Hi, I'd like us to build a greenhouse rail spraying cart. Tomato growers still walk the rows with a lance, which is slow and puts the person in the mist. We'd sell to greenhouse-equipment dealers, who put the cart on growers' existing heating pipes and keep it running, so wearing parts must be ordinary stock and the running gear must come out without stripping the cart. Plan on 150 a year at a build cost under €5,500. We're a sheet-metal and welding shop with two welders and no money for moulds or castings of our own.

The pipes are 51 mm at 550 mm centres, up to 10 mm out of gauge, with their tops 170 mm above the row's floor. Their ends lie on the aisle's concrete, where one person pushes the cart from row to row. Rows run to 110 m, with a 900 mm path. Keep it under 3 m high on the pipes, 1.8 m long and 280 kg ready to work. It should wet both rows from 0.5 to 2.5 m above the floor, at 13 l/min or more with 10 bar at the nozzles, and the spray height should drop by at least 400 mm without tools for younger crops. The grower's pump stands in the aisle and gives up to 50 bar.

Top speed is 1.3 m/s, slower for spraying. It runs on 24 V, to suit the growers' chargers, for three hours on a charge. It goes out and comes home by itself. If the power goes or someone hits stop, it must halt within 1.5 m, and it mustn't run into anyone standing in the row, either way. Crop will snag the spray gear, so allow for a 100 N sideways pull at the top without bending or tipping. Everything gets wet with spray and fertiliser, every day.

**Design reasoning**

**Getting liquid 110 m down a row**

1. *A hose, no tank.* At 40 m/min, out and back takes 5.5 min. At 15 l/min that is 83 l, so a tank would need filling at almost every row. The aisle pump already exists.

2. *The reel rides on the cart.* With the reel in the aisle, the cart would drag 110 m of full hose: 31 kg × 9.81 × 0.6 = 182 N, nearly all that a modest drive gives. An onboard reel lays the hose down and picks it up again at about 30 N.

3. *Hose 10 mm inside, 18 mm outside, 130 m long.* At 15 l/min it loses about 15 bar over its length, so the pump runs near 25 bar plus fittings. An 8 mm bore would lose about 45 bar, which leaves too little of the 50.

4. *Reel 220 mm between flanges, on a 240 mm core.* Twelve turns fill a layer. Nine ideal layers hold 136 m; a tenth allows for loose winding and reaches 595 mm, inside the 680 mm flanges.
   - Torque needed: 30 N × 0.29 m = 8.7 N m. The 200 W motor with 25:1 gearing gives 13.5 N m.
   - At 120 rpm the bare core takes in 1.62 m/s, faster than the cart travels.
   - A limiter slips at 22 N m if the hose snags.

5. *The hose guide runs off the reel.* A second motor would need limit switches and control. Instead, a chain of 19 to 15 teeth turns a self-reversing screw of 14.4 mm lead, which moves the guide 18.2 mm a turn, one hose width.

**Staying on imperfect pipes**

6. *Only the left rollers steer.* Their 53 mm groove straddles the 51 mm pipe. Grooves on both sides would jam on pipes 10 mm out of gauge. The right rollers have one flange, 24 mm from the pipe, and a wide tread.

7. *Stock rollers.* Our own would need moulds or castings, which the cost aim rules out.

8. *One driven axle.* Working mass is taken as 250 kg.
   - Force needed: 49 N rolling (at 0.02) + 30 N hose + 100 N to accelerate at 0.4 m/s² = 179 N.
   - The 350 W motor, 15:1 worm and 24/20 chain give 1.11 × 18 × 0.76 / 0.075 = 202 N at 1.31 m/s. Without the chain's reduction it would be 169 N, too little.
   - Just over half the weight, about 1,300 N, rests on this axle. At a wet friction of 0.3 it grips with 390 N, above the drive's 330 N peak.
   - The 25 mm C45 axle carries 650 N a roller, 89 mm outside the bearing seat: 58 N m, or 46 MPa at the sprocket's keyway. A notch factor of 2 makes that 92, against about 250 for C45 in rotating bending.

9. *Castors for the aisle, without a lift.* They hang 48 mm below the treads, so the rollers climb 3 mm onto pipes lying on concrete. Both pairs stand outside the pipes, 365 mm from the middle. The front feet reach over the pipes ahead of the drive rollers, and their castors turn 9 mm clear of the rollers' ends. With half the weight on one castor, turned outward, foot and leg carry 1,226 N × 0.281 m = 345 N m, or about 100 MPa, against 235.

**Fitting reel, batteries and boom into 1.8 m**

10. *Reel at the rear, battery box ahead of it, control tower on the box, mast in front.* Tower and box side by side lengthwise would add 220 mm to the 1,623 mm length. The batteries sit on the deck, to keep the weight low.

11. *Frame of 40 × 40 × 2 mm tube.* If half the weight sat at mid-span of one side member, stress at its screw and access holes would be about 90 MPa, against 235.

12. *Seven twin nozzle heads, 350 mm apart, from 560 to 2,660 mm above the floor.* At the leaves an 80 degree fan is about 700 mm wide, so nearly every leaf is hit by two. Fourteen tips of 1.08 l/min give 15.1 l/min.

13. *A fixed lower bar and a sliding upper one.* The upper bar drops 500 mm on two sleeves, clamped by one hand screw on the lower. A 100 N side pull at the top nozzle stresses the 25 mm square post to about 97 MPa and the upper arm to 93, against 210 for stainless 304. It tips the cart with 249 N m; the weight on the pipes resists with 674, or about 590 with the hose laid out.

**Stopping for people**

14. *Spring brakes that close without power.* The travel brake gives 1 × 18 / 0.075 = 240 N, which stops 250 kg from 1.3 m/s in 0.9 m before drag helps. The stop button also drops both drivers' enable inputs, since a coasting motor can keep them alive.

15. *An ultrasonic sensor and a safety edge in front.* Slowing to 0.2 m/s takes 2.1 m of the sensor's 3 m. The edge then has 40 mm of give, and leads the boom by 67 mm. At 826 mm it is as wide as the cart with its castors swung out.

**Materials that the cost allows**

16. Of the metal parts we make, those that carry the liquid or the wound hose are stainless, and so is the mast. Cabinets and frame are powder-coated steel, since all-stainless sheet would work against €5,500.

**Making, at 150 a year**

- Frame: tube sawn, drilled, MIG-welded and coated. The side members' lower walls have 16 mm holes to let screw and key through.
- Deck, cheeks, box and tower: 1.2 to 2 mm sheet, apart from the box's rear wall and the tower's 3 mm foot, laser-cut and folded where stiffness asks for it, with an inside radius of one thickness and relieved corners. No dies of our own.
- Box rear wall and reel motor bracket: 4 mm, for the chain's pull.
- Reel and mast: stainless, TIG-welded.
- Guide rollers and slide bush: turned from acetal rod; the numbers don't pay for a mould.
- Screws replace welds between coated assemblies, which spares the two welders.
- Bought: motors, chains, bearings, rollers, guide screw, castors, hose, swivel, filter, valve, nozzles, batteries, controls and safety edge.

**Cables and hoses**

- Liquid passes reel shaft, swivel, filter, flow switch, valve, lower bar, a loop and the upper bar. The battery box holds no wet part.
- Leads pass the deck in glands and rise through four grommets into the tower. A 50 A fuse sits beside the battery's plus post.

**Assembly and service**

1. Weld frame, box, tower, reel and mast, and coat all but the reel.
2. Lift in the drive axle complete; add idlers, castors, travel motor and sensors.
3. Fit deck, box, reel motor, rear panel and drip tray.
4. Slide the cheeks onto reel and guide, and bolt this cradle down; close the chains.
5. Add swivel, wound hose and filter, then box top, valve, tower and prewired electrics.
6. Fit mast and hoses, then batteries through the side hatch.

For service, the axle bearings' bolts sit in open slots. With chain, guards and speed sensor released and the nuts eased, the axle drops out with the deck in place, once the cart is jacked up: that takes 55 mm, and on the castors its rollers clear the floor by 25.

**Check against the brief**

- Pipes and 3 mm step: met with a run-up. Lifting the whole cart 3 mm takes 7.4 J; at 0.3 m/s it brings 11. From rest, an axle's 1,300 N needs a push of about 380 N, too much for one person, so the pipes' ends need a ramp where there is no room to roll.
- Gauge error: met. Turned inward, the castors clear a true pipe by 17 mm; 10 for a pipe that lies wide and 2 for play at the left rollers leave 5 mm. Standing 15 mm further in, they would come within 2 mm of a true pipe and rub on a wide one.
- Row of 110 m: met, 130 m of hose.
- Size: met. 832 mm wide in the 900 mm path, over the bumper's end plugs, which stand 3 mm beyond the safety edge, 2,674 mm high against 3,000, 1,623 mm long against 1,800. A safety edge at the rear would make it about 1,708 mm long.
- Mass under 280 kg: met by calculation. The parts add up to 258 kg with 19 kg of rail, so 239 kg dry; 11 kg of liquid makes 250. Leads and paint come on top, well within the 30 kg left.
- Speed: met, 1.31 m/s.
- 24 V: met.
- Out and home by itself: to be tested. One sensor finds the pipe's end at the aisle, another a magnet near the row's end.
- One person pushing it in the aisle: to be tested.
- Spray height and 400 mm drop: met. The fans reach from 0.21 to 3.0 m, and the bar drops 500 mm. The clamp on the lower sleeve, 1.90 m up in the aisle, holds the bar alone, so nobody climbs; one on the upper sleeve would be 2.24 m up there, and out of reach without stepping onto the deck. Turned with 0.5 N m, the M8 screw presses with 0.5 / (0.2 × 0.008) = 312 N, which at a friction of 0.15 on two faces holds 94 N; the bar weighs about 40 N. Its grip is to be tested.
- Flow: met by the tips, 15.1 l/min against 13; hose loss to be tested.
- Pump's 50 bar: met at steady pressure, for which filter, valve and nozzle heads are rated. Filter and valve have nothing to spare for the surge when the valve shuts, which has to be worked out.
- Three hours: to be tested. 65 Ah × 0.8 / 13 A gives four.
- Stop within 1.5 m: met by calculation for the stop button: 0.9 m, which leaves 0.46 s for the brake's delay. Not shown for a blown main fuse: the contactor stays closed, and the coasting motor can feed its coil and the enables. How far the cart then runs must be worked out.
- Not running into people: **missed** both ways. The front edge's 826 mm cover the castors swung out, 825 mm; with 580 mm, a leg beside it could be struck unseen. From 0.2 m/s the brake takes 250 × 0.2² / (2 × 240) = 0.021 m, of the edge's 40 mm; the 19 mm left give edge and brake 0.019 / 0.2 = 0.095 s to respond. But where slowing must begin, the sensor's 12 degree cone is only 2 × 2.1 × tan 6° = 0.44 m wide, so a leg near the cart's side is met at up to 1.3 m/s, from which the cart takes 0.9 m to stop. The front needs two such sensors, 200 mm either side of the middle, which reach 0.20 + 0.22 = 0.42 m; whether leaves trip them is to be tested. Whether leaves trip the edge is to be tested, as is the stop outward. The rear has neither obstacle sensor nor safety edge, and the stop button is over a metre from the rear end, beyond the reel. Until that changes, nobody may stand ahead of an outgoing cart or behind a returning one. The rear needs the same two sensors and edge and a second stop button; their places and their leads' way to the tower have to be worked out. Whether the sensor sees past the hose is to be tested, and whether the cart, homeward bound, stops within the edge's give.
- 100 N snag: met by calculation for post, arms and tipping; the tower's thin walls are to be tested.
- Spray and fertiliser: to be tested. Of the electrics in the spray, only screen, socket, vents and glands carry a seal rating; the rest, such as rocker, breaker, meter, buttons, travel motor and valve coil, need sealed types or a cover first.
- Stock wearing parts: missed for the hose guide's rollers and slide bush, which we turn ourselves; met for the running gear; open for the guide screw's pawl nut, which its supplier must confirm as a stock spare. The guide must be redrawn for catalogue rollers and a catalogue bush.
- Removable running gear: met. The drive axle drops out, and the idler axle slides out sideways below the skirt.
- €5,500: not costed; release needs a priced parts list and the shop's hours. Stock rollers, coated steel and a hose guide without its own motor serve it.

Other trade-offs: the lowered upper bar overlaps the lower one and doses the middle of the crop more. The castors make the cart wider than its deck, but in the aisle they resist tipping with 250 × 9.81 × 0.34 = 834 N m; a front pair between the pipes would leave about 580, less than on the pipes.

The front's pair of sensors, the rear's sensors, edge and stop button and the guide's catalogue parts are not in the model yet. I hold its release for front and rear, and for the seals, the valve's surge, the run after a blown fuse and the costing; the guide can follow before the first sale.

design.py (build123d, millimetres) builds the pieces and their assembly, and ends with product, the parts list, where each made piece names the folder of its shop programs. Its other words: bodies: what moves as one, the first standing still; joins: how the copies of a body hold; joints: a tree, each at 0 in the pose drawn; after: joints that move first; holds_by: the pair that keeps a setting, or hand, or load; lifts_off: kept on by its weight, or free to be pulled out; stops: copies that meet at the end of a range; couples: gears, screws, belts and cables; cables: drawn only; order: each copy with the way it comes from, and how far; show: about six seconds of the product at work; comes_out: pulls right out; carries: the load of its use; yearly: how many are made in a year; spec: the ratings, loads, sizes and flows of such a product; drives: what moves each axis; tools: tool points with their payload; unit: two parts of one bought reducer or screw. Part 1 of 4:

FILE: design.py
"""Pipe-rail greenhouse spraying cart with a hose reel. y runs from the hose end (rear) to the mast (front)."""

import math
from collections import defaultdict

from build123d import *


# Pipe rail
RAIL_D, RAIL_WALL, GAUGE, RAIL_TOP = 51, 2.25, 550, 170
RAIL_Y0, RAIL_Y1 = -800, 2000
SUPPORT_YS = (-690, 160, 1010, 1860)
MAGNET, MAGNET_X, MAGNET_Y = (26, 60, 32), GAUGE / 2 - 26, 1650  # under the rollers' way, a stopping distance before the rail's end

# Stock
THIN, SKIN, SHEET, THICK, STRIP, PLATE = 1.2, 1.5, 2, 3, 4, 6
CLEAR = {3: 3.4, 4: 4.5, 5: 5.5, 6: 6.6, 8: 9, 10: 11, 14: 15.5}  # clearance holes
PITCH = {3: 0.5, 4: 0.7, 5: 0.8, 6: 1, 8: 1.25, 10: 1.5, 14: 2}
CLINCH = {4: (5.4, 7.9, 2), 5: (6.4, 8.7, 2), 6: (8.7, 11, 4)}  # clinch nuts: hole, body, height
WELD_NUT = (10.5, 14, 6.5)  # DIN 929 M8: hole, across flats, height
STANDOFF_D = {3: 4.2, 4: 7.1, 5: 7.1}
G14, G38, G_PITCH = 13.16, 16.66, 1.337  # pipe threads G1/4 and G3/8 (ISO 228)
G14_CORE, G38_CORE = 11.8, 15.25
GROMMET_HOLE, GROMMET_BORE = 25, 19
GLANDS = {12: (15, 21, 7, 18), 16: (19, 23, 10, 22)}  # across flats, height, bore, lock nut
GLAND_PLAY = 0.2
P_CLIPS, CLIP_WALL, CLIP_LEGS = {4: 11, 10: 13, 14: 14}, 2.3, 1.8  # by cable: from its axis to the screw
FLAT_BAR = (30, 10)
FOAM, FOAM_STOP = 4.8, 5  # standoffs through the sheet squeeze the 3/16 inch gaskets to 3.5, by 27%

# Deck
DECK_W, DECK_L, DECK_TOP, SKIRT = 630, 1300, 390, 80
DECK_CORNER = (75, 90)
SKIRT_ARCH = (215, 135, 5)  # the end skirts' lower edge rises between these half widths
SKIRT_SCREWS = [(-135, 338), (135, 338)]
MOTOR_GLAND, SENSOR_GLANDS = (-93, 808), [(x, 808) for x in (-54, -28, -2, 24, 50)]

# Frame
TUBE, TUBE_WALL, MEMBER_X = 40, 2, 160
FRAME_TOP = DECK_TOP - SHEET
FRAME_Z, FRAME_BOTTOM = FRAME_TOP - TUBE / 2, FRAME_TOP - TUBE
FRAME_IN, FRAME_OUT = MEMBER_X - TUBE / 2, MEMBER_X + TUBE / 2
DECK_PLAY = 1  # at each apron, so that the coated deck drops over the coated frame; the skirts' screws take it up
APRON_Y = SHEET + DECK_PLAY
FRAME_END = APRON_Y + THICK
OUTRIGGER_Y, FRONT_CROSS_Y, MOTOR_CROSS_Y = 270, DECK_L - FRAME_END - TUBE / 2, 1000
CROSS_YS = (FRAME_END + TUBE / 2, OUTRIGGER_Y, 750, MOTOR_CROSS_Y, FRONT_CROSS_Y)
ARM_END, FOOT_END, FOOT_Z = 308, 386, 198
CRUSH_D, CRUSH_WALL, CRUSH_HOLE = 16, 2.5, 16.25
LEAD_X, TAPPING_HOLE = 28, 3.4  # the sensors' leads are clipped under the cross members
CASTOR_X, CASTOR_H, CASTOR_D, CASTOR_W, CASTOR_TRAIL = 365, 70, 50, 28, 21  # turned inward, they clear a pipe that lies 10 wide
SHIM, SHIMS = 3, 2  # they set the castors 48 below the treads: pipes that lie on the aisle lift the cart by 3 as it is pushed on
CASTOR_Z = FOOT_Z - SHIMS * SHIM
FEET = {"rear": (ARM_END - TUBE, OUTRIGGER_Y), "front": (85, FRONT_CROSS_Y)}  # their inner ends; the front ones reach over the pipes, ahead of the drive rollers
APRON_W, APRON_Z = 456, 248
HANGER_W, HANGER_DROP = 150, 42
HANGER_TOP = FRAME_TOP - 8
RAIL_SENSOR_OFF, RAIL_SENSOR_GAP, SENSOR_TAB_L = 42, 8, 56
TAB_RIM, TAB_HOLE = 18, 18.4  # round an M18 sensor

# Bumper, ahead of the spray bars
BUMPER, BUMPER_W, BUMPER_Y, BUMPER_Z = 25, 826, 1560, FOOT_Z + TUBE / 2  # its tube, width (that of the castors swung out), front face and height
BUMPER_ARM_X, BUMPER_ARM_Y, BUMPER_CLIP_Y = FEET["front"][0] + TUBE / 2, FRONT_CROSS_Y + TUBE / 2, 1420
BUMPER_ARM_L = BUMPER_Y - BUMPER - BUMPER_ARM_Y
EDGE_CARRIER, EDGE_DEPTH, EDGE_STUDS, EDGE_STUD_L = 10, 60, [(-300, 0), (300, 0)], 35
MAGNET_SENSOR_X = MAGNET_X - 7
OBSTACLE_TILT = 8  # the obstacle sensor looks up, so that its cone passes over the pipes and their supports
OBSTACLE_KNEE, OBSTACLE_UP = 32, 26  # from its tab's foot to the bend, and on to the sensor

# Running gear
TREAD_D, FLANGE_D, TYRE_T, TYRE_BOND = 150, 195, 6, 0.05
AXLE_Z = RAIL_TOP + TREAD_D / 2
IDLER_Y, DRIVE_Y = 400, 1130
AXLE_D, IDLER_D = 25, 20
ROLLER_X, ROLLER_L = 218, 90  # the rollers' inner end and length; they clear the skirts by 5
ROLLER_MID = GAUGE / 2 - ROLLER_X  # over the pipe
ROLLER_FLANGE, ROLLER_PLAY, ROLLER_LEAD_IN = 7, 1, 3
GROOVE = (ROLLER_MID - RAIL_D / 2 - ROLLER_PLAY, ROLLER_MID + RAIL_D / 2 + ROLLER_PLAY)  # the left rollers straddle their pipe
RIM_BORE, DRIVE_BOSS, DRIVE_WEB, IDLER_BOSS, IDLER_WEB = 124, 84, 8, 70, 16
TAPER_D, TAPER_L, TAPER_ANGLE, TAPER_X = 57, 25.4, 4, 267  # taper bush 1610, which holds a drive roller over its pipe
TAPER_GRIP = 0.04  # by so much its grub screws wedge it into the roller and onto the axle
END_FLOAT = 0.5  # the end washers seat on the idler axle, so their bolts don't pull the hangers together
IDLER_SUNK = 14  # the outer bearings lie this deep, which keeps the end bolts inside the deck's width
IDLER_HUB_D, IDLER_HUB_L = 54, ROLLER_L - IDLER_SUNK
DRIVE_AXLE_L, IDLER_AXLE_L = 560, 2 * (ROLLER_X + IDLER_HUB_L + END_FLOAT)
IDLER_BEARING, IDLER_PRESS = (20, 47, 14), 0.02  # 6204-2RS in a steel hub, whose fit holds on a hot pipe
SPACER_D, SPACER_BORE, END_THREAD = 28, 20.2, 24
KEY_GAP = 0.3
KEYS = {25: (8, 7, 4), 18: (6, 6, 3.5), 12: (4, 4, 2.5)}  # DIN 6885 by shaft: width, height, depth in the shaft
AXLE_KEY_L, ROLLER_KEY_X = 25, TAPER_X - 2

# Flange bearing units: length, width, bolt spacing, bolt hole, flange, housing, height in all, bore, inner ring
UCFL205 = (130, 68, 99, 16, 14, 27, 36, 25, 33.7)
UFL005 = (95, 60, 75, 10, 8, 16, 25.5, 25, 33)
UFL001 = (63, 38, 48, 7, 5.5, 11.5, 19, 12, 18)

# Chains (ISO 606): pitch, roller, width inside, width over all, plate height, tooth width
CHAIN_08B = (12.7, 8.51, 7.75, 17, 11.8, 7.2)
CHAIN_06B = (9.525, 6.35, 5.72, 13.5, 8.2, 5.3)
TRAVEL_TEETH, TRAVEL_LINKS, TRAVEL_CHAIN_X = (24, 20), 46, -157
REEL_TEETH, REEL_LINKS, REEL_CHAIN_X = (19, 19), 114, -113
GUIDE_TEETH, GUIDE_LINKS, GUIDE_CHAIN_X = (19, 15), 110, -163.5  # inside the left cheek
SPROCKET_08B_L, SPROCKET_06B_L = 28, 20


def pitch_radius(chain, teeth):
    return chain[0] / 2 / math.sin(math.pi / teeth)


def centres(chain, teeth, links):
    """The distance between two sprockets that a chain of so many links spans."""
    straight = links - sum(teeth) / 2
    return chain[0] / 4 * (straight + math.sqrt(straight ** 2 - 2 * ((teeth[0] - teeth[1]) / math.pi) ** 2))


# Right-angle gear motors: half the box, its depth, the motor's offset, motor diameter and length, shaft, its length, bolt square
TRAVEL_MOTOR = (50, 82, 40, 80, 175, 18, 48, 53)
REEL_MOTOR = (45, 70, 30, 70, 160, 18, 62, 53)
BRAKE_D, BRAKE_L, ENCODER_D, ENCODER_L = 66, 35, 44, 15  # on the motors' rear ends
TRAVEL_MOTOR_Y = DRIVE_Y - centres(CHAIN_08B, TRAVEL_TEETH, TRAVEL_LINKS)
TRAVEL_MOTOR_X, REEL_MOTOR_X = -FRAME_IN + PLATE, REEL_CHAIN_X + 43
TENSION = 10  # the motors slide by this in their slots
PULSE_Y, PULSE_Z = DRIVE_Y - 44, AXLE_Z + 24  # facing the axle sprocket's teeth
MOTOR_PLATE_Y, MOTOR_PLATE_Z = (918, DRIVE_Y - 32), 156
TRAVEL_GUARD_X, TRAVEL_GUARD_Y, TRAVEL_GUARD_Z = -FRAME_OUT - PLATE - 2, (914, DRIVE_Y + 85), 178
TRAVEL_GUARD_SCREWS, AXLE_GUARD_SCREWS = [(940, 165), (1075, 165)], [(1064, 200), (1064, 315)]

# Cradle
CHEEK_X, CHEEK_DEPTH, CHEEK_Y, CHEEK_TOP = 142, 32, 60, 958
BOX_Y = 775
CHEEK_L, CHEEK_H = BOX_Y - CHEEK_Y, CHEEK_TOP - DECK_TOP
CHEEK_BOLT_YS, CHEEK_TIE_ZS = (110, 450, 700), (520, 860)
COVER_SCREWS = [(85, 930), (750, 930), (85, 420), (750, 420), (165, 580), (535, 600)]
COVER_X = CHEEK_X + CHEEK_DEPTH
FILTER_OFF, FILTER_Y, FILTER_TOP, FILTER_H = 36, 705, 860, 280  # outside the right cover, with room below to take its bowl off
FILTER = (COVER_X + THIN + FILTER_OFF, FILTER_Y)
FILTER_INLET, FILTER_PORT, FILTER_EARS = 25, 38, (76, 40)  # its inlet lies so far below its top and behind its axis
PANEL_W, PANEL_Y, PANEL_FOOT, PANEL_SHELF = 2 * CHEEK_X - 4 * SHEET, 73, 25, 37
PANEL_SCREWS = [(-128, 58), (128, 58)]
PANEL_WING, PANEL_WING_Z, PANEL_TIES = 36, (402, 552), [(96, 443), (96, 540)]  # its wings brace the cheeks against a push from the side
TRAY_W, TRAY_Y, TRAY_TOP, TRAY_LIP = 2 * CHEEK_X - 2, (58, 300), 566, 31
TRAY_SCREWS = [(-125, 95), (125, 95)]
HOOD_Y, HOOD_Z, HOOD_W, HOOD_LEG = (352, BOX_Y - 1), (832, CHEEK_TOP - SHEET), 45, 28  # over the reel's chain
HOOD_SCREW_YS, HOOD_SCREW_IN = (500, 720), 18

# Reel
REEL_X, REEL_Y, REEL_Z = 22, 410, 912
REEL_D, REEL_W, RIM_TRIM = 680, 220, (9, 1.5)  # the trim's depth and wall
CORE_D, CORE_WINDOW, REEL_HUB_D = 240, (62, 140), 56
RISER, WINDOW_TURN = 80, 22  # the hose's swivel nut lies just under the window, where a spanner reaches it
HOSE_D, COIL_D, WRAPS, LAYERS = 18, 524, 12, 8
REEL_SHAFT_L, PORT_X, SHAFT_BORE = 344, 96, 12
REEL_KEY_XS = [x + (SPROCKET_06B_L - CHAIN_06B[5]) / 2 for x in (REEL_CHAIN_X, GUIDE_CHAIN_X)]
REEL_KEY_L, GUIDE_KEY_L = 20, 16
SWIVEL_X, SWIVEL_EAR, SWIVEL_OUT, FEED_SLOPE = 194, 27, 34, 25
STAY_HOLE, STAY_GAP, STAY_PEG_L = 9, 2, 10  # the swivel's stay floats on a peg, clear of the cover, and follows the shaft's run-out
REEL_MOTOR_Z = 870
REEL_MOTOR_Y = REEL_Y + math.sqrt(centres(CHAIN_06B, REEL_TEETH, REEL_LINKS) ** 2 - (REEL_Z - REEL_MOTOR_Z) ** 2)

# Hose guide
GUIDE_X, LEAD, LEADS = -32, 14.4, 14  # through 19 to 15 teeth the guide moves 18.2, one wrap, in a turn of the reel
STROKE = LEADS * LEAD  # the reel's width less one hose
SCREW_Z, SCREW_D, JOURNAL_D, SCREW_L, SCREW_BODY = 600, 25, 12, 336, (-110, 138)
SCREW_Y = REEL_Y - math.sqrt(centres(CHAIN_06B, GUIDE_TEETH, GUIDE_LINKS) ** 2 - (REEL_Z - SCREW_Z) ** 2)
ROD_D, ROD_Z, ROD_THREAD = 20, 692, 18
FORK_W, FORK_Y, FORK_Z, FORK_WEB = 57, 12, 520, (52, 26)  # inside width; the web's place, height and legs
FORK_OUT, SHORT_WING = FORK_W / 2 + SHEET, 34  # rollers and right wing pass behind the right cheek
SPOOL_Y, SPOOL_ZS, SPOOL_D, SPOOL_WAIST, SPOOL_W, SPOOL_RIM = 30, (612, 667), 53, 36, 56, 7
PIN_D, PIN_PLAY, PIN_THREAD = 12, 0.2, 14
NUT_SIZE, NUT_L, NUT_SQUARE = 44, 40, 30
NUT_OFF, BRIDGE_X = (NUT_L - FORK_W) / 2, NUT_L - FORK_W / 2  # it sits on the left wing, whose top is folded over as far, to carry the bush
BUSH_D, BUSH_L, BUSH_HEAD, BUSH_PRESS, BUSH_PLAY = 25, 58, (31, 3), 0.08, 0.3
BUSH_LUG, BUSH_LUG_R = 16.5, 19  # the folded lug ends round, so far under the rod, clear of the hose as it rises to the first layer
CIRCLIP = (23.9, 1.3, 1.2)  # DIN 471 for 25: groove, its width, ring

# Battery box
BOX_W, FRONT_Y, BOX_TOP = 370, 1260, 958
BOX_L, BOX_H = FRONT_Y - SKIN - BOX_Y, BOX_TOP - DECK_TOP
BOX_FLANGES = (45, 35, 50, 55)  # bottom, front, top, rear
BOX_BOLT_YS = (815, 1240)
LEDGE = BOX_TOP + SHEET
LEDGE_SCREWS = [(x, y) for x in (-160, 160) for y in (818, 1000)]
LEDGE_GLANDS, TOWER_GROMMETS = [(121, 945), (95, 945)], [(x, 1140) for x in (-66, -22, 22, 66)]
HATCH_Y, HATCH_Z, HATCH_LAP = (820, 1228), (432, 908), 25  # the opening
HATCH_SCREWS = [(y, z) for y in (804, 1024, 1244) for z in (415, 585, 755, 925) if y != 1024 or z in (415, 925)]
VENT, VENT_HOLE, VENT_BACK, VENT_ZS = 110, 92, 14, (520, 840)  # air for batteries and motor
BATTERY, BATTERY_X, BATTERY_Y = (167, 350, 179), 89, 1025
BATTERY_TRAY = (354, 359, 22)  # takes cases that are 4 over size
BATTERY_Z = DECK_TOP + 2 * SKIN
BATTERY_TOP = BATTERY_Z + BATTERY[2]
TERMINAL = (50, 135, 16)  # a battery's posts: outboard, along, height
STRAP_YS, CLAMP = (BATTERY_Y - 80, BATTERY_Y + 80), (70, 200, 16)  # too short to bridge two posts
BRACKET_FOOT, BRACKET_SCREWS = 190, [(x, z) for x in (-42, 100) for z in (820, 920)]
MAIN_FUSE = (85, 720)  # on the box's rear wall, beside the plus post
VALVE, VALVE_OUT = (160, 900), 24
WALL_ELBOW, WALL_ELBOW_EAR, SWITCH_H = (40, 20, 26), 18, 80  # the elbow's height, and its inlet (up, out)
SWITCH_Z = LEDGE + PLATE + WALL_ELBOW[0]
VALVE_Z = SWITCH_Z + SWITCH_H
MAST_HOSE, FRONT_CLIP, SIDE_CLIP = 14, (113, 760), (1200, VALVE_Z + VALVE_OUT)  # the hose to the lower bar

# Tower
TOWER_W, TOWER_Y, TOWER_TOP, BEVEL, LID_H = 350, 1040, 1832, 32, 12
TOWER_L = FRONT_Y - TOWER_Y
TOWER_BOLTS = [(x, y) for x in (-152, 152) for y in (1095, 1230)]
WINDOW_W, WINDOW_Z, RECESS = 228, (1546, TOWER_TOP - LID_H), 33
WINDOW_H, WINDOW_MID = WINDOW_Z[1] - WINDOW_Z[0], sum(WINDOW_Z) / 2
WEEP, WEEP_X = (12, 3.5), 90  # notches in the trim's lower edge drain the recess
CONSOLE = (221, 267)
CONSOLE_SCREWS = [(x, z) for x in (-103, 103) for z in (1562, 1683, 1804)]
SCREEN, SCREEN_Z, SCREEN_BODY, SCREEN_SCREWS = (196, 146), 1736, (170, 120, 32), (150, 132)
BUTTON_XS, BUTTON_ZS, BUTTON_HOLE = (-64, 0, 64), (1638, 1586), 22.3  # IEC 60947-5-1 panel holes
SERVICE_W, SERVICE_Z = 282, (LEDGE + 2, WINDOW_Z[0])
SILL_H, GASKET_W = 22, 8
SERVICE_SCREWS = [(x, z) for x in (-129, 129) for z in (995, 1262, 1529)]
SOCKET_Z, SOCKET_W, SOCKET_BODY, SOCKET_SCREWS = 1478, 68, 43, 52
ROCKER, BREAKER, METER = (4, 1417, 40, 28), (-30, 1373, 40, 48), (17, 1373, 53, 48)  # x, z, width, height
BEZEL = 3  # bezels overlap their cut-outs by this

# Electrical plate
PLATE_W, PLATE_Z, PLATE_STAND = 210, (1000, 1520), 20
PLATE_Y = FRONT_Y - PLATE_STAND - SHEET
PLATE_SCREWS = [(x, z) for x in (-92, 92) for z in (1014, 1506)]
DEVICES = {  # width, height, depth, and where each copy stands
    "Minus block": (110, 22, 22, [(0, 1030)]),
    "Fuse block": (56, 34, 32, [(-52, 1095)]),
    "Contactor": (66, 60, 62, [(46, 1095)]),
    "Motor driver": (76, 110, 36, [(-52, 1210), (52, 1210)]),
    "PLC": (140, 84, 55, [(0, 1448)]),
}
DEVICE_EAR = 6  # screws stand this far beside a device
BOARD, BOARD_Z, BOARD_T, BOARD_STAND = (160, 90), 1338, 1.6, 10
BOARD_HOLES, BOARD_HOLE_D = [(x, y) for x in (-75, 0, 75) for y in (-40, 40)], 3.2
BOARD_PLUGS = {"supply": (-58, -36), "stop": (-38, -36), "reset": (-18, -36), "coil": (18, -36), "valve": (38, -36), "flow": (58, -36),
               "pulse": (-58, 36), "rear": (-38, 36), "front": (-18, 36), "plc": (38, 36)}

# Mast
POST, POST_WALL, POST_Z, SLEEVE, SLEEVE_L = 25, 2, (480, 2386), 30, 50
POST_Y = FRONT_Y + PLATE + POST / 2
SLEEVE_ZS, LIFT = (POST_Z[1] - SLEEVE_L / 2, 2020), 500
POST_PLATE, POST_BOLT_X, BACKING_L = (104, 50), 36, 280
POST_PLATE_ZS = (600, SLEEVE_ZS[1] - SLEEVE_L / 2 - LIFT - POST_PLATE[1] / 2)  # the upper one is the sleeves' lower stop
BAR_D, BAR_WALL = 25, 2
UPPER_Y, UPPER_Z, INLET_Z = 1540, (1560, 2625), 1745
LOWER_Y, LOWER_Z, LOWER_ARM_ZS = 1420, (500, 1340), (700, 1150)
END_H, END_SPIGOT, BOSS_D, BOSS_IN, BOSS_OUT = 8, 6, 18, 5, 25
NOZZLE_STEP, NOZZLE_REACH, NOZZLE_W = 350, 27, 52
NOZZLE_ZS = [UPPER_Z[1] + END_H + NOZZLE_REACH - k * NOZZLE_STEP for k in range(7)]
UPPER_PORTS, LOWER_PORTS = [*NOZZLE_ZS[1:4], INLET_Z], NOZZLE_ZS[4:]

# Hose unions: G3/8 swivel nuts on 60 degree cones (ISO 8434-6)
CONE_L, NUT_GRIP, NIPPLE_HEX, TAIL_L = 11, 9, 6, 32  # the male thread, and how much of it the nut takes; a hose starts TAIL_L beyond it
ELBOW_UP, ELBOW_OUT = 13, 24

BASE = (Align.CENTER, Align.CENTER, Align.MIN)
HANG = (Align.CENTER, Align.CENTER, Align.MAX)


# ---------------------------------------------------------------- shared features

def rel(points, origin):
    """Points of the cart's layout, measured from a piece's own origin."""
    return [tuple(a - b for a, b in zip(p, origin)) for p in points]


def grid(width, height):
    return [(u * width / 2, v * height / 2) for u in (-1, 1) for v in (-1, 1)]


def circles(points, d, plane=Plane.XY):
    with BuildSketch(plane, mode=Mode.PRIVATE) as sketch:
        with Locations(*points):
            Circle(d / 2)
    return sketch.sketch


def holes(points, d, plane=Plane.XY, depth=2 * PLATE):
    """Round holes that reach so deep to both sides of the plane."""
    extrude(circles(points, d, plane), amount=depth, both=True, mode=Mode.SUBTRACT)


def outline(points, plane=Plane.XY, radius=0):
    with BuildSketch(plane, mode=Mode.PRIVATE) as sketch:
        Polygon(*points, align=None)
        if radius:
            fillet(sketch.vertices(), radius)
    return sketch.sketch


def oblong(u0, u1, v0, v1, plane=Plane.XY, radius=0):
    return outline([(u0, v0), (u1, v0), (u1, v1), (u0, v1)], plane, radius)


def slots(points, length, width, angle=0, plane=Plane.XY):
    with BuildSketch(plane, mode=Mode.PRIVATE) as sketch:
        with Locations(*points):
            SlotOverall(length, width, rotation=angle)
    return sketch.sketch


def hexagon(flats, z=0):
    with BuildSketch(Plane.XY.offset(z), mode=Mode.PRIVATE) as sketch:
        RegularPolygon(flats / 2, 6, major_radius=False)
    return sketch.sketch


def half_section(points):
    """(radius, z) corners of a round piece, to revolve about z."""
    return outline(points, Plane.XZ)


def mitre(corner, before, after, a, b):
    """The corner of two edges with these normals, once they are moved by a and b."""
    c = before.dot(after)
    return corner + before * ((a - c * b) / (1 - c * c)) + after * ((b - c * a) / (1 - c * c))


def folded(points, t, plane=Plane.XY):
    """Section of a folded sheet that lies to the left of the points; the inside radius is one thickness."""
    face = [Vector(*p) for p in points]
    ways = [(b - a).normalized() for a, b in zip(face, face[1:])]
    lefts = [Vector(-w.Y, w.X) for w in ways]
    back = [face[0] + lefts[0] * t, *[mitre(p, m, n, t, t) for p, m, n in zip(face[1:], lefts, lefts[1:])], face[-1] + lefts[-1] * t]
    with BuildSketch(plane, mode=Mode.PRIVATE) as sketch:
        Polygon(*face, *back[::-1], align=None)
        for k in range(1, len(face) - 1):
            inner, outer = (back[k], face[k]) if ways[k - 1].cross(ways[k]).Z > 0 else (face[k], back[k])
            fillet(sketch.vertices().sort_by_distance(inner)[0], t)
            fillet(sketch.vertices().sort_by_distance(outer)[0], 2 * t)
    return sketch.sketch


def pan(corners, heights, t, gap=0.2):
    """A sheet on z = 0 with a flange folded up along each edge that has a height (anticlockwise, outside sizes), relieved and closed at the corners."""
    corners = [Vector(*c) for c in corners]
    n = len(corners)
    ways = [(corners[(k + 1) % n] - corners[k]).normalized() for k in range(n)]
    ins = [Vector(-w.Y, w.X) for w in ways]

    def edge(k, inset, short):
        return [mitre(corners[j % n], ins[j - 1], ins[j % n], inset, inset) + ways[k] * way for j, way in ((k, short), (k + 1, -short))]

    with BuildPart(mode=Mode.PRIVATE) as sheet:
        extrude(outline([p for k in range(n) for p in edge(k, 2 * t, t)]), amount=t)
        for k, height in enumerate(heights):
            if not height:
                continue
            a, b = edge(k, 2 * t, t)
            with BuildSketch(Plane(b, x_dir=-ins[k], z_dir=-ways[k])):
                with Locations((0, 2 * t)):
                    Circle(2 * t)
                    Circle(t, mode=Mode.SUBTRACT)
                Rectangle(2 * t, 2 * t, align=Align.MIN, mode=Mode.INTERSECT)
            extrude(amount=(b - a).length)
            a, b = edge(k, t, gap)
            extrude(oblong(0, (b - a).length, 2 * t, height, Plane(a, x_dir=ways[k], z_dir=-ins[k])), amount=t)
    return sheet.part


def box_section(size, wall):
    with BuildSketch(mode=Mode.PRIVATE) as sketch:
        RectangleRounded(size, size, 2 * wall)
        RectangleRounded(size - 2 * wall, size - 2 * wall, wall, mode=Mode.SUBTRACT)
    return sketch.sketch


def keyway(d, places, length):
    """Keyways in the +x side of a shaft that lies along z."""
    width, _, depth = KEYS[d]
    extrude(slots([(0, z) for z in places], length, width, 90, Plane.YZ.offset(d / 2 - depth)), amount=depth + 1, mode=Mode.SUBTRACT)


def keyed_bore(d, tight=0):
    width, height, depth = KEYS[d]
    with BuildSketch(mode=Mode.PRIVATE) as sketch:
        Circle((d - tight) / 2)
        Rectangle(d / 2 + height - depth + KEY_GAP, width, align=(Align.MIN, Align.CENTER))
    return sketch.sketch


def end_threads(length, d, depth):
    """Tapped holes in both ends of a bar that is centred on the origin, each with its drilled run-out."""
    for way in (1, -1):
        core = d - PITCH[d]
        ends = [(0, 0), (d / 2, 0), (d / 2, depth), (core / 2, depth), (core / 2, depth + 3 * PITCH[d]), (0, depth + 3 * PITCH[d] + 0.3 * core)]
        revolve(half_section([(r, way * (length / 2 - z)) for r, z in ends]), Axis.Z, mode=Mode.SUBTRACT)


# ---------------------------------------------------------------- frame

def frame_tube(length, size=TUBE):
    with BuildPart(mode=Mode.PRIVATE) as tube:
        extrude(box_section(size, TUBE_WALL), amount=length)
    return tube.part


MEMBER_HOLES, ACCESS_D = [(0, y - FRAME_END) for y in CHEEK_BOLT_YS + BOX_BOLT_YS], 16


def make_side_member():
    with BuildPart() as member:
        add(frame_tube(DECK_L - 2 * FRAME_END))
        holes(MEMBER_HOLES, CLEAR[8], Plane.XZ, TUBE)
        holes(MEMBER_HOLES, ACCESS_D, Plane.XZ.offset(-TUBE / 2), PLATE)  # screw and key pass the lower wall
    return member.part


LEAD_SCREW_ZS = [FRAME_IN + side * (LEAD_X - P_CLIPS[4]) for side in (-1, 1)]


def make_cross_member():
    with BuildPart() as member:
        add(frame_tube(2 * FRAME_IN))
        holes([(0, z) for z in LEAD_SCREW_ZS], TAPPING_HOLE, Plane.XZ.offset(TUBE / 2), PLATE)
    return member.part


def make_outrigger_arm():
    return frame_tube(ARM_END - FRAME_OUT)


def make_castor_leg():
    return frame_tube(FRAME_BOTTOM - FOOT_Z - TUBE)


def castor_foot(end):
    x, _ = FEET[end]
    with BuildPart(mode=Mode.PRIVATE) as foot:
        add(frame_tube(FOOT_END - x))
        holes([(0, CASTOR_X - x)], CRUSH_HOLE, Plane.XZ, TUBE)
    return foot.part


def make_castor_foot():
    return castor_foot("rear")


def make_long_castor_foot():
    return castor_foot("front")


def make_crush_sleeve():  # carries the castor nut's pull through the foot
    return ring(CRUSH_D, CRUSH_D - 2 * CRUSH_WALL, 0, TUBE)


def make_bumper_arm():
    with BuildPart() as piece:
        add(frame_tube(BUMPER_ARM_L, BUMPER))
        holes([(0, BUMPER_CLIP_Y - BUMPER_ARM_Y)], TAPPING_HOLE, Plane.XZ.offset(BUMPER / 2), PLATE)
    return piece.part


def make_bumper_beam():
    with BuildPart() as beam:
        add(frame_tube(BUMPER_W, BUMPER))
        holes([(0, BUMPER_W / 2 + x) for x, _ in EDGE_STUDS], CLEAR[6], Plane.YZ, BUMPER)
    return beam.part


def make_apron():
    height = FRAME_TOP - 2 * SHEET - APRON_Z
    with BuildPart() as apron:
        extrude(oblong(-APRON_W / 2, APRON_W / 2, 0, height, Plane.XZ, 4), amount=-THICK)
        holes(rel(SKIRT_SCREWS, (0, APRON_Z)), CLINCH[6][0], Plane.XZ)
    return apron.part


def hanger_outline():
    top, half = HANGER_TOP - AXLE_Z, HANGER_W / 2
    return outline([(-half, top), (-half, -15), (-30, -HANGER_DROP), (30, -HANGER_DROP), (half, -15), (half, top)], radius=5)


def make_drive_hanger():
    """The cart's weight seats the bolts in their slots; with the nuts eased, the axle drops out complete."""
    with BuildPart() as hanger:
        extrude(hanger_outline(), amount=PLATE)
        for places, width in (([0], AXLE_D + 15), ([-UCFL205[2] / 2, UCFL205[2] / 2], CLEAR[14])):
            extrude(slots([(u, -HANGER_DROP) for u in places], 2 * HANGER_DROP + width, width, 90), amount=PLATE, mode=Mode.SUBTRACT)
    return hanger.part


def make_idler_hanger():
    with BuildPart() as hanger:
        extrude(hanger_outline(), amount=PLATE)
        holes([(0, 0)], IDLER_D + 0.4)
        holes([(0, 60)], 50)
    return hanger.part


def motor_slots(motor, origin):
    """Slots for a gear motor's shaft and screws, in which its chain is tensioned."""
    square = rel(grid(motor[7], motor[7]), [-v for v in origin])
    return slots([origin], motor[5] + 10 + TENSION, motor[5] + 10), slots(square, CLEAR[6] + TENSION, CLEAR[6])


def make_motor_plate():
    origin = (TRAVEL_MOTOR_Y, AXLE_Z)
    (u0, v0), (u1, v1), (cross, under) = rel([(MOTOR_PLATE_Y[0], MOTOR_PLATE_Z), (MOTOR_PLATE_Y[1], HANGER_TOP), (MOTOR_CROSS_Y, FRAME_BOTTOM)], origin)
    with BuildPart() as plate:
        extrude(oblong(u0, u1, v0, v1, radius=5), amount=PLATE)
        extrude(oblong(cross - TUBE / 2 - 5, cross + TUBE / 2 + 5, under - 5, v1 + 10, radius=4), amount=PLATE, mode=Mode.SUBTRACT)  # passes the cross member
        for cut in motor_slots(TRAVEL_MOTOR, (0, 0)):
            extrude(cut, amount=PLATE, mode=Mode.SUBTRACT)
        holes(rel([(PULSE_Y, PULSE_Z)], origin), 12.4)
        holes(rel(TRAVEL_GUARD_SCREWS + AXLE_GUARD_SCREWS, origin), 6)  # tapped M6
    return plate.part


def make_sensor_tab():
    with BuildPart() as tab:
        extrude(oblong(-TAB_RIM, TAB_RIM, -TAB_RIM, SENSOR_TAB_L, radius=5), amount=THICK)
        holes([(0, 0)], TAB_HOLE)
    return tab.part


OBSTACLE_LEG = Plane((0, 0, OBSTACLE_KNEE), x_dir=(1, 0, 0), z_dir=Vector(0, -1, 0).rotate(Axis.X, OBSTACLE_TILT))


def make_obstacle_tab():
    tip = OBSTACLE_LEG.from_local_coords((0, OBSTACLE_UP + TAB_RIM))
    with BuildPart() as tab:
        extrude(folded([(0, 0), (0, OBSTACLE_KNEE), (tip.Y, tip.Z)], THICK, Plane.YZ), amount=TAB_RIM, both=True)
        foot, *_, top = tab.faces().sort_by(Axis.Z)
        fillet((foot.edges() + top.edges()).filter_by(Axis.X, reverse=True), 5)
        holes([(0, OBSTACLE_UP)], TAB_HOLE, OBSTACLE_LEG)
    return tab.part


def make_travel_guard():
    origin = (TRAVEL_GUARD_Y[0], TRAVEL_GUARD_Z)
    (length, height), (axle, up), (_, low) = rel([(TRAVEL_GUARD_Y[1], FRAME_BOTTOM), (DRIVE_Y, AXLE_Z), (0, MOTOR_PLATE_Z)], origin)
    depth, (across, tall) = -FRAME_IN - TRAVEL_GUARD_X, (UCFL205[0] / 2 + 2, UCFL205[1] / 2 + 3)
    with BuildPart() as guard:
        add(pan([(0, 0), (length, 0), (length, height), (0, height)], [depth / 2, depth - 2, 0, depth - 2], SKIN))
        extrude(folded([(SKIN, depth / 2), (SKIN, depth), (low, depth)], SKIN, Plane.YZ.offset(SKIN + 0.2)), amount=length - 2 * SKIN - 0.4)
        extrude(oblong(axle - across, axle + across, up - tall, height + 20, radius=10), amount=SKIN, mode=Mode.SUBTRACT)  # it drops off past the bearing
        holes(rel(TRAVEL_GUARD_SCREWS, origin), CLEAR[6], Plane.XY.offset(depth))
    return guard.part


def make_axle_guard():  # closes the travel chain's inner side
    origin = (DRIVE_Y, AXLE_Z)
    (u0, v0), (u1, v1) = rel([(AXLE_GUARD_SCREWS[0][0] - 12, TRAVEL_GUARD_Z), (TRAVEL_GUARD_Y[1], FRAME_BOTTOM - 2)], origin)
    with BuildPart() as guard:
        extrude(oblong(u0, u1, v0, v1, radius=5), amount=SKIN)
        holes([(0, 0)], SPROCKETS["Axle sprocket"][3] + 6)
        holes(rel([(PULSE_Y, PULSE_Z)], origin), 22)
        holes(rel(AXLE_GUARD_SCREWS, origin), CLEAR[6])
    return guard.part


def make_deck():
    half, (cut_x, cut_y) = DECK_W / 2, DECK_CORNER
    right = [(half - cut_x, 0), (half, cut_y), (half, DECK_L - cut_y), (half - cut_x, DECK_L)]
    wide, narrow, rise = SKIRT_ARCH
    with BuildPart() as deck:
        add(mirror(pan(right + [(-x, y) for x, y in right[::-1]], [SKIRT] * 8, SHEET), Plane.XY, mode=Mode.PRIVATE))
        extrude(outline([(-wide, -SKIRT), (wide, -SKIRT), (narrow, rise - SKIRT), (-narrow, rise - SKIRT)], Plane.XZ), amount=-DECK_L, mode=Mode.SUBTRACT)
        holes(rel(SKIRT_SCREWS, (0, DECK_TOP)), CLEAR[6], Plane.XZ, DECK_L)
        holes([(x, y) for x in (-MEMBER_X, MEMBER_X) for y in CHEEK_BOLT_YS + BOX_BOLT_YS], CLEAR[8])
        holes(PANEL_SCREWS + [(0, y) for y in STRAP_YS], CLINCH[6][0])
        holes([MOTOR_GLAND], 16 + GLAND_PLAY)
        holes(SENSOR_GLANDS, 12 + GLAND_PLAY)
        holes([FILTER], GROMMET_HOLE)  # for the filter's drain hose
        extrude(oblong(-125, 125, 130, 700, radius=20), amount=-SHEET, mode=Mode.SUBTRACT)  # drips from the hose fall through
    return deck.part


# ---------------------------------------------------------------- running gear

def roller_rim(grooved, tread):
    """A roller's outside from its inner end, as (radius, z): the grooved ones guide, the others take up errors of gauge."""
    r, rim = tread / 2, FLANGE_D / 2
    if not grooved:
        return [(rim - 1, 0), (rim, 1), (rim, ROLLER_FLANGE - 1), (rim - 1, ROLLER_FLANGE), (r, ROLLER_FLANGE), (r, ROLLER_L - 1), (r - 1, ROLLER_L)]
    (a, b), lead = GROOVE, ROLLER_LEAD_IN
    start = a - ROLLER_FLANGE - 1
    return [(rim - 1, start), (rim, start + 1), (rim, a - lead), (rim - lead, a), (r, a), (r, b), (rim - lead, b), (rim, b + lead), (rim, ROLLER_L - 1), (rim - 1, ROLLER_L)]


def roller(grooved, tread, web, boss, bore):
    """A rim on a web that stands over the pipe; bore runs through its boss from the inner end, as (radius, z)."""
    rim = roller_rim(grooved, tread)
    near, far = ROLLER_MID - web / 2, ROLLER_MID + web / 2
    inside = [(RIM_BORE / 2, ROLLER_L), (RIM_BORE / 2, far), (boss / 2, far), (boss / 2, bore[-1][1]), *bore[::-1], (boss / 2, bore[0][1]), (boss / 2, near), (RIM_BORE / 2, near), (RIM_BORE / 2, rim[0][1])]
    with BuildPart(mode=Mode.PRIVATE) as piece:
        revolve(half_section(rim + inside), Axis.Z)
    return piece.part


TAPER = [(TAPER_D / 2 - TAPER_L * math.tan(math.radians(TAPER_ANGLE)), -TAPER_L / 2), (TAPER_D / 2, TAPER_L / 2)]


def drive_roller(grooved):
    return roller(grooved, TREAD_D - 2 * TYRE_T, DRIVE_WEB, DRIVE_BOSS, rel(TAPER, (0, ROLLER_X - TAPER_X)))


HUB_COLLAR = [(IDLER_HUB_D / 2 + up, IDLER_HUB_L / 2 + along) for up, along in ((0, -6), (3, -6), (3, 6), (0, 6))]  # keys the hub in the nylon; its knurl is left out
HUB_OUTSIDE = [(IDLER_HUB_D / 2, 0), *HUB_COLLAR, (IDLER_HUB_D / 2, IDLER_HUB_L)]


def idler_roller(grooved):
    return roller(grooved, TREAD_D, IDLER_WEB, IDLER_BOSS, HUB_OUTSIDE)


def ring(outside, bore, z0, z1):
    with BuildPart(mode=Mode.PRIVATE) as piece:
        revolve(half_section([(bore / 2, z0), (outside / 2, z0), (outside / 2, z1), (bore / 2, z1)]), Axis.Z)
    return piece.part


def make_grooved_drive_roller():
    return drive_roller(True)


def make_flanged_drive_roller():
    return drive_roller(False)


def make_narrow_tyre():
    return ring(TREAD_D, TREAD_D - 2 * TYRE_T + TYRE_BOND, *GROOVE)


def make_wide_tyre():
    return ring(TREAD_D, TREAD_D - 2 * TYRE_T + TYRE_BOND, ROLLER_FLANGE, ROLLER_L - 1)


def make_grooved_idler_roller():
    return idler_roller(True)


def make_flanged_idler_roller():
    return idler_roller(False)


def make_idler_hub():
    r = (IDLER_BEARING[1] - IDLER_PRESS) / 2
    seat = [(r + 0.5, 0), (r, 0.5), (r, IDLER_BEARING[2]), (21, IDLER_BEARING[2])]
    with BuildPart() as hub:
        revolve(half_section(HUB_OUTSIDE + [(u, IDLER_HUB_L - z) for u, z in seat] + seat[::-1]), Axis.Z)
    return hub.part


def make_taper_bush():
    with BuildPart() as bush:
        revolve(half_section([(0, -TAPER_L / 2), *rel(TAPER, (-TAPER_GRIP / 2, 0)), (0, TAPER_L / 2)]), Axis.Z)
        extrude(keyed_bore(AXLE_D, TAPER_GRIP), amount=TAPER_L, both=True, mode=Mode.SUBTRACT)
        extrude(oblong(-TAPER_D, 0, -0.75, 0.75), amount=TAPER_L, both=True, mode=Mode.SUBTRACT)  # its slit
        for way in (-1, 1):  # the sockets of the two grub screws that draw it into its roller
            extrude(Pos(0, way * (TAPER_D / 2 - 5)) * hexagon(5, TAPER_L / 2), amount=-5, mode=Mode.SUBTRACT)
    return bush.part


TRAVEL_KEY_X = TRAVEL_CHAIN_X + (SPROCKET_08B_L - CHAIN_08B[5]) / 2
AXLE_KEY_XS = (-ROLLER_KEY_X, TRAVEL_KEY_X, ROLLER_KEY_X)


def shaft(d, length):
    with BuildPart(mode=Mode.PRIVATE) as bar:
        Cylinder(d / 2, length)
        chamfer(bar.edges().filter_by(GeomType.CIRCLE), 0.4)
    return bar.part


def make_drive_axle():
    with BuildPart() as axle:
        add(shaft(AXLE_D, DRIVE_AXLE_L))
        keyway(AXLE_D, AXLE_KEY_XS, AXLE_KEY_L)
    return axle.part


def make_idler_axle():
    with BuildPart() as axle:
        add(shaft(IDLER_D, IDLER_AXLE_L))
        end_threads(IDLER_AXLE_L, 10, END_THREAD)
    return axle.part


AXLE_SPACER_L, BEARING_SPACER_L = ROLLER_X - FRAME_OUT - PLATE, IDLER_HUB_L - 2 * IDLER_BEARING[2]


def make_axle_spacer():
    return ring(SPACER_D, SPACER_BORE, 0, AXLE_SPACER_L)


def make_bearing_spacer():
    return ring(SPACER_D, SPACER_BORE, 0, BEARING_SPACER_L)


# ---------------------------------------------------------------- cradle

CHEEK_ORIGIN = (CHEEK_Y, DECK_TOP)
REEL_BOLTS = [(REEL_Y + way * UFL005[2] / 2, REEL_Z) for way in (-1, 1)]
SCREW_BOLTS = [(SCREW_Y, SCREW_Z + way * UFL001[2] / 2) for way in (-1, 1)]
FEED_WAY = Vector(0, math.cos(math.radians(FEED_SLOPE)), -math.sin(math.radians(FEED_SLOPE)))
FILTER_SCREWS = rel(grid(*FILTER_EARS), (-FILTER_Y, FILTER_INLET - FILTER_TOP))
HOOD_L, HOOD_H = HOOD_Y[1] - HOOD_Y[0], HOOD_Z[1] - HOOD_Z[0]
HOOD_SCREWS = [(y, HOOD_Z[1] - HOOD_SCREW_IN) for y in HOOD_SCREW_YS]
CHAIN_TRAY_Z = HOOD_Z[0] - 1
CHAIN_TRAY_SCREWS = [(y, CHAIN_TRAY_Z - HOOD_SCREW_IN) for y in HOOD_SCREW_YS]


def cheek():
    """The right-hand form: the web faces the reel, the flanges point outward."""
    bolt = MEMBER_X - CHEEK_X
    with BuildPart(mode=Mode.PRIVATE) as piece:
        add(pan([(0, 0), (CHEEK_L, 0), (CHEEK_L, CHEEK_H), (0, CHEEK_H)], [CHEEK_DEPTH] * 4, SHEET))
        holes([(y - CHEEK_Y, bolt) for y in CHEEK_BOLT_YS], WELD_NUT[0], Plane.XZ, 2 * SHEET)
        holes([(z - DECK_TOP, bolt) for z in CHEEK_TIE_ZS], CLINCH[6][0], Plane.YZ.offset(CHEEK_L), 2 * SHEET)
        holes(rel(COVER_SCREWS, CHEEK_ORIGIN), STANDOFF_D[5])
        holes(rel([(REEL_Y, REEL_Z)], CHEEK_ORIGIN), AXLE_D + 8)
        holes(rel(REEL_BOLTS + [(SCREW_Y, ROD_Z)], CHEEK_ORIGIN), CLEAR[8])
        holes(rel([(SCREW_Y, SCREW_Z)], CHEEK_ORIGIN), JOURNAL_D + 6)
        holes(rel(SCREW_BOLTS + PANEL_TIES, CHEEK_ORIGIN), CLEAR[6])
    return piece.part


def make_right_cheek():
    with BuildPart() as piece:
        add(cheek())
        holes(rel(FILTER_SCREWS, CHEEK_ORIGIN), STANDOFF_D[5])
        extrude(Pos(REEL_Y - CHEEK_Y, REEL_Z - DECK_TOP - 170) * centred(280, 200, 30), amount=SHEET, mode=Mode.SUBTRACT)  # lightening, behind the flange
    return piece.part


def make_left_cheek():
    with BuildPart() as piece:
        add(mirror(cheek(), Plane.XY, mode=Mode.PRIVATE))
        holes(rel(HOOD_SCREWS + CHAIN_TRAY_SCREWS, CHEEK_ORIGIN), CLEAR[5])
    return piece.part


def make_left_cover():
    with BuildPart() as cover:
        extrude(oblong(0, CHEEK_L, 0.5, CHEEK_H, radius=4), amount=THIN)
        holes(rel(COVER_SCREWS, CHEEK_ORIGIN), CLEAR[5])
    return cover.part


def make_right_cover():
    with BuildPart() as cover:
        add(make_left_cover())
        holes(rel([(REEL_Y, REEL_Z)], CHEEK_ORIGIN), 28)  # for the swivel
        holes(rel([(REEL_Y - SWIVEL_EAR, REEL_Z)], CHEEK_ORIGIN), STANDOFF_D[5])
        holes(rel(FILTER_SCREWS, CHEEK_ORIGIN), CLEAR[5])
    return cover.part


def make_rear_panel():
    top, (low, high) = TRAY_TOP - SKIN - DECK_TOP, PANEL_WING_Z
    with BuildPart() as panel:
        extrude(folded([(-PANEL_FOOT, 0), (SHEET, 0), (SHEET, top - SHEET), (PANEL_SHELF, top - SHEET)], SHEET, Plane.YZ), amount=PANEL_W / 2, both=True)
        extrude(folded([(-CHEEK_X, PANEL_WING), (-CHEEK_X, 0), (CHEEK_X, 0), (CHEEK_X, PANEL_WING)], SHEET, Plane.XY.offset(low - DECK_TOP)), amount=high - low)
        holes(rel(PANEL_TIES, (PANEL_Y, DECK_TOP)), CLINCH[6][0], Plane.YZ, CHEEK_X)
        holes(rel(PANEL_SCREWS, (0, PANEL_Y)), CLEAR[6])
        holes(rel(TRAY_SCREWS, (0, PANEL_Y)), CLINCH[5][0], Plane.XY.offset(top))
    return panel.part


def make_drip_tray():
    length = TRAY_Y[1] - TRAY_Y[0]
    with BuildPart() as tray:
        extrude(folded([(length, -TRAY_LIP), (length, 0), (0, 0), (0, -TRAY_LIP)], SKIN, Plane.YZ), amount=TRAY_W / 2, both=True)
        holes(rel(TRAY_SCREWS, (0, TRAY_Y[0])), CLEAR[5])
    return tray.part


def make_chain_hood():  # lifts off upward
    axis, depth = REEL_Y - HOOD_Y[0], HOOD_Z[1] - REEL_Z
    with BuildPart() as hood:
        add(pan([(0, 0), (HOOD_L, 0), (HOOD_L, HOOD_W), (0, HOOD_W)], [HOOD_LEG, 0, HOOD_H, HOOD_H], SKIN))
        extrude(slots([(axis, HOOD_H)], 2 * (HOOD_H - depth) + 50, 50, 90, Plane.XZ.offset(-HOOD_W)), amount=SKIN, mode=Mode.SUBTRACT)  # for the sprocket's hub
        extrude(oblong(-10, axis + UFL005[0] / 2 + 6, depth - UFL005[1] / 2 - 2, HOOD_H, Plane.XZ, 3), amount=-SKIN - 0.1, mode=Mode.SUBTRACT)  # for the bearing
        holes([(y - HOOD_Y[0], HOOD_SCREW_IN) for y in HOOD_SCREW_YS], CLINCH[5][0], Plane.XZ)
    return hood.part


def make_chain_tray():
    with BuildPart() as tray:
        extrude(folded([(0, HOOD_LEG), (0, 0), (HOOD_W, 0)], SKIN, Plane.YZ), amount=HOOD_L)
        holes([(y - HOOD_Y[0], HOOD_SCREW_IN) for y in HOOD_SCREW_YS], CLINCH[5][0], Plane.XZ)
    return tray.part


# ---------------------------------------------------------------- reel and hose guide

def make_reel_flange():
    with BuildPart() as flange:
        Cylinder(REEL_D / 2 - RIM_TRIM[1], SHEET, align=BASE)
        holes([(0, 0)], AXLE_D + 0.3)
    return flange.part


def make_reel_hub():
    return ring(REEL_HUB_D, AXLE_D + 0.3, 0, STRIP)


def make_reel_core():
    across, along = CORE_WINDOW
    with BuildPart() as core:
        add(ring(CORE_D, CORE_D - 2 * SKIN, -REEL_W / 2, REEL_W / 2))
        window = oblong(0, CORE_D, PORT_X - REEL_X - across / 2, PORT_X - REEL_X + across / 2, Plane.XZ).rotate(Axis.Z, 180 - math.degrees(along / CORE_D))
        revolve(window, Axis.Z, 2 * math.degrees(along / CORE_D), mode=Mode.SUBTRACT)  # the hose comes up through this
    return core.part


SWIVEL_THREAD, SHAFT_BORE_L = 14, REEL_SHAFT_L / 2 - PORT_X + 9


def make_reel_shaft():
    end, core = REEL_SHAFT_L / 2, G38_CORE / 2
    bore = [(0, 0), (G38 / 2, 0), (G38 / 2, SWIVEL_THREAD), (core, SWIVEL_THREAD), (core, SWIVEL_THREAD + 4), (SHAFT_BORE / 2, SWIVEL_THREAD + 4 + 0.3 * (G38_CORE - SHAFT_BORE)), (SHAFT_BORE / 2, SHAFT_BORE_L), (0, SHAFT_BORE_L + 0.3 * SHAFT_BORE)]
    with BuildPart() as piece:
        add(shaft(AXLE_D, REEL_SHAFT_L))
        keyway(AXLE_D, REEL_KEY_XS, REEL_KEY_L)
        revolve(half_section([(r, end - z) for r, z in bore]), Axis.Z, mode=Mode.SUBTRACT)  # G3/8 for the swivel
        extrude(circles([(0, PORT_X)], G14, Plane.YZ), amount=-AXLE_D, mode=Mode.SUBTRACT)  # G1/4 for the riser
    return piece.part


def make_guide_rod():
    with BuildPart() as rod:
        add(shaft(ROD_D, 2 * CHEEK_X))
        end_threads(2 * CHEEK_X, 8, ROD_THREAD)
    return rod.part


NUT_SCREWS = grid(NUT_SQUARE, NUT_SQUARE)


def make_guide_fork():
    half, (web, leg) = FORK_OUT, FORK_WEB
    (y, screw), (_, rod), (spool, upper) = rel([(SCREW_Y, SCREW_Z), (SCREW_Y, ROD_Z), (SPOOL_Y, SPOOL_ZS[1])], (FORK_Y, FORK_Z))
    rear, front, top = 2 * SHEET + 2, y + NUT_SIZE / 2 + 3, upper + 14
    root = [(rear + 6, top), (rear, top - 6), (rear, web), (leg, web), (leg + 3, web + 3)]
    left = root + [(front, web + 3), (front, rod + 5), (y + 20, rod + 18), (y - 20, rod + 18)]
    right = root + [(SHORT_WING, web + 12), (SHORT_WING, top - 6), (SHORT_WING - 6, top)]
    with BuildPart() as fork:
        extrude(folded([(-half, leg), (-half, 0), (half, 0), (half, leg)], SHEET), amount=web)
        for wing, x in ((left, -half), (right, half - SHEET)):
            extrude(outline(wing, Plane.YZ.offset(x)), amount=SHEET)
        extrude(folded([(BRIDGE_X, rod - BUSH_LUG), (BRIDGE_X, rod + 26), (-half, rod + 26), (-half, rod + 18)], SHEET, Plane.XZ.offset(-y)), amount=20, both=True)
        fillet(fork.faces().sort_by_distance((BRIDGE_X - SHEET / 2, y, rod - BUSH_LUG))[0].edges().filter_by(Axis.X), BUSH_LUG_R)
        holes([(spool, z - FORK_Z) for z in SPOOL_ZS], CLEAR[6], Plane.YZ, FORK_W)
        holes([(y, screw)], SCREW_D + 2, Plane.YZ, FORK_W)
        holes(rel(NUT_SCREWS, (-y, -screw)), CLEAR[5], Plane.YZ, FORK_W)
        holes([(y, rod)], BUSH_D, Plane.YZ, FORK_W)
    return fork.part


BUSH_GROOVE = BRIDGE_X + FORK_OUT + 0.3
BUSH_OUTSIDE = [(BUSH_HEAD[0] / 2, -BUSH_HEAD[1]), (BUSH_HEAD[0] / 2, 0), ((BUSH_D + BUSH_PRESS) / 2, 0), ((BUSH_D + BUSH_PRESS) / 2, BUSH_L - 1), (BUSH_D / 2 - 0.4, BUSH_L)]

def make_slide_bush():
    bore = (ROD_D + BUSH_PLAY) / 2
    with BuildPart() as bush:
        revolve(half_section(BUSH_OUTSIDE + [(bore, BUSH_L), (bore, -BUSH_HEAD[1])]), Axis.Z)
        add(ring(BUSH_HEAD[0], CIRCLIP[0], BUSH_GROOVE, BUSH_GROOVE + CIRCLIP[1]), mode=Mode.SUBTRACT)
    return bush.part


SPOOL_HOLLOW = SPOOL_W / 2 - SPOOL_RIM


def make_guide_roller():
    rim, bore, end = SPOOL_D / 2, (PIN_D + PIN_PLAY) / 2, SPOOL_W / 2
    with BuildPart() as roller:
        with BuildSketch(Plane.XZ):
            with BuildLine():
                Polyline((rim, SPOOL_HOLLOW), (rim, end), (bore, end), (bore, -end), (rim, -end), (rim, -SPOOL_HOLLOW))
                ThreePointArc((rim, -SPOOL_HOLLOW), (SPOOL_WAIST / 2, 0), (rim, SPOOL_HOLLOW))
            make_face()
        revolve(axis=Axis.Z)
    return roller.part


def make_roller_pin():
    with BuildPart() as pin:
        add(shaft(PIN_D, FORK_W))
        end_threads(FORK_W, 6, PIN_THREAD)
    return pin.part


# ---------------------------------------------------------------- battery box

BOX_ORIGIN = (BOX_Y, DECK_TOP)
REAR_WALL_W, FRONT_WALL_W, WALL_GAP = 284, BOX_W - 4 * SKIN, 2 * SKIN
MAIN_FUSE_SCREWS = [(MAIN_FUSE[0] + way * (DEVICES["Fuse block"][0] / 2 + DEVICE_EAR), MAIN_FUSE[1]) for way in (-1, 1)]
FRONT_CLIP_SCREW, SIDE_CLIP_SCREW = (FRONT_CLIP[0] - P_CLIPS[MAST_HOSE], FRONT_CLIP[1]), (SIDE_CLIP[0], SIDE_CLIP[1] + P_CLIPS[MAST_HOSE])


def make_left_box_side():
    edge = BOX_W / 2
    with BuildPart() as side:
        add(pan([(0, 0), (BOX_L, 0), (BOX_L, BOX_H), (0, BOX_H)], BOX_FLANGES, SKIN))
        top = Plane.XZ.offset(-BOX_H)
        holes([(y - BOX_Y, edge - MEMBER_X) for y in BOX_BOLT_YS], WELD_NUT[0], Plane.XZ, 2 * SKIN)
        holes([(y - BOX_Y, edge - x) for x, y in LEDGE_SCREWS if x > 0], CLINCH[6][0], top, 2 * SKIN)
        holes([(y - BOX_Y, edge - x) for x, y in TOWER_BOLTS if x > 0], WELD_NUT[0], top, 2 * SKIN)
        holes([(z - DECK_TOP, edge - MEMBER_X) for z in CHEEK_TIE_ZS], CLEAR[6], Plane.YZ, 2 * SKIN)
    return side.part


def make_right_box_side():
    with BuildPart() as side:
        add(mirror(make_left_box_side(), Plane.XY, mode=Mode.PRIVATE))
        extrude(oblong(*[y - BOX_Y for y in HATCH_Y], *[z - DECK_TOP for z in HATCH_Z], radius=6), amount=-SKIN, mode=Mode.SUBTRACT)
        holes(rel(HATCH_SCREWS, BOX_ORIGIN), STANDOFF_D[5])
    return side.part


def make_box_rear():  # thick enough for the reel chain's pull on the motor
    with BuildPart() as wall:
        extrude(oblong(-REAR_WALL_W / 2, REAR_WALL_W / 2, WALL_GAP, BOX_H - WALL_GAP, radius=3), amount=STRIP)
        extrude(oblong(REEL_CHAIN_X - 14, REEL_CHAIN_X + 14, REEL_MOTOR_Z - DECK_TOP - 38, REEL_MOTOR_Z - DECK_TOP + 54, radius=6), amount=STRIP, mode=Mode.SUBTRACT)  # for the reel's chain
        holes(rel(BRACKET_SCREWS, (0, DECK_TOP)), CLEAR[6])
        holes(rel(MAIN_FUSE_SCREWS, (0, DECK_TOP)), CLINCH[4][0])
    return wall.part


def make_box_front():
    with BuildPart() as wall:
        extrude(oblong(-FRONT_WALL_W / 2, FRONT_WALL_W / 2, 0, BOX_H, radius=3), amount=SKIN)
        holes([(x, POST_PLATE_ZS[0] - DECK_TOP) for x in (-POST_BOLT_X, POST_BOLT_X)], CLEAR[8])
        holes(rel([FRONT_CLIP_SCREW], (0, DECK_TOP)), CLINCH[5][0])
    return wall.part


def make_backing_bar():  # spreads the mast's load over a front wall
    with BuildPart() as bar:
        extrude(centred(*FLAT_BAR), amount=BACKING_L / 2, both=True)
        holes([(0, -POST_BOLT_X), (0, POST_BOLT_X)], 8, Plane.XZ)  # tapped M8
    return bar.part


def make_battery_tray():
    width, length, lip = BATTERY_TRAY
    with BuildPart() as tray:
        add(pan([(-width / 2, -length / 2), (width / 2, -length / 2), (width / 2, length / 2), (-width / 2, length / 2)], [lip] * 4, SKIN))
        holes([(0, y - BATTERY_Y) for y in STRAP_YS], CLEAR[8])
        for side in (-1, 1):
            extrude(Pos(side * BATTERY_X, 0) * centred(100, 260, 20), amount=SKIN, mode=Mode.SUBTRACT)  # drains
    return tray.part


def make_tray_packer():  # fills the gap under the tray where the tie rods pull
    with BuildPart() as packer:
        extrude(centred(50, CLAMP[1], 4), amount=SKIN)
        holes([(0, y - BATTERY_Y) for y in STRAP_YS], CLEAR[8])
    return packer.part


def make_box_top():
    origin = (0, BOX_Y)
    with BuildPart() as top:
        extrude(oblong(-BOX_W / 2, BOX_W / 2, 0, FRONT_Y - BOX_Y, radius=3), amount=SHEET)
        holes(rel(LEDGE_SCREWS, origin), CLEAR[6])
        holes(rel(TOWER_BOLTS, origin), CLEAR[8])
        holes(rel(TOWER_GROMMETS, origin), GROMMET_HOLE)
        holes(rel(LEDGE_GLANDS, origin), 12 + GLAND_PLAY)
    return top.part


VALVE_FOOT_SCREWS = [p for p in LEDGE_SCREWS if p[0] == VALVE[0]]
WALL_ELBOW_SCREWS = [(-WALL_ELBOW_EAR, 0), (WALL_ELBOW_EAR, 0)]
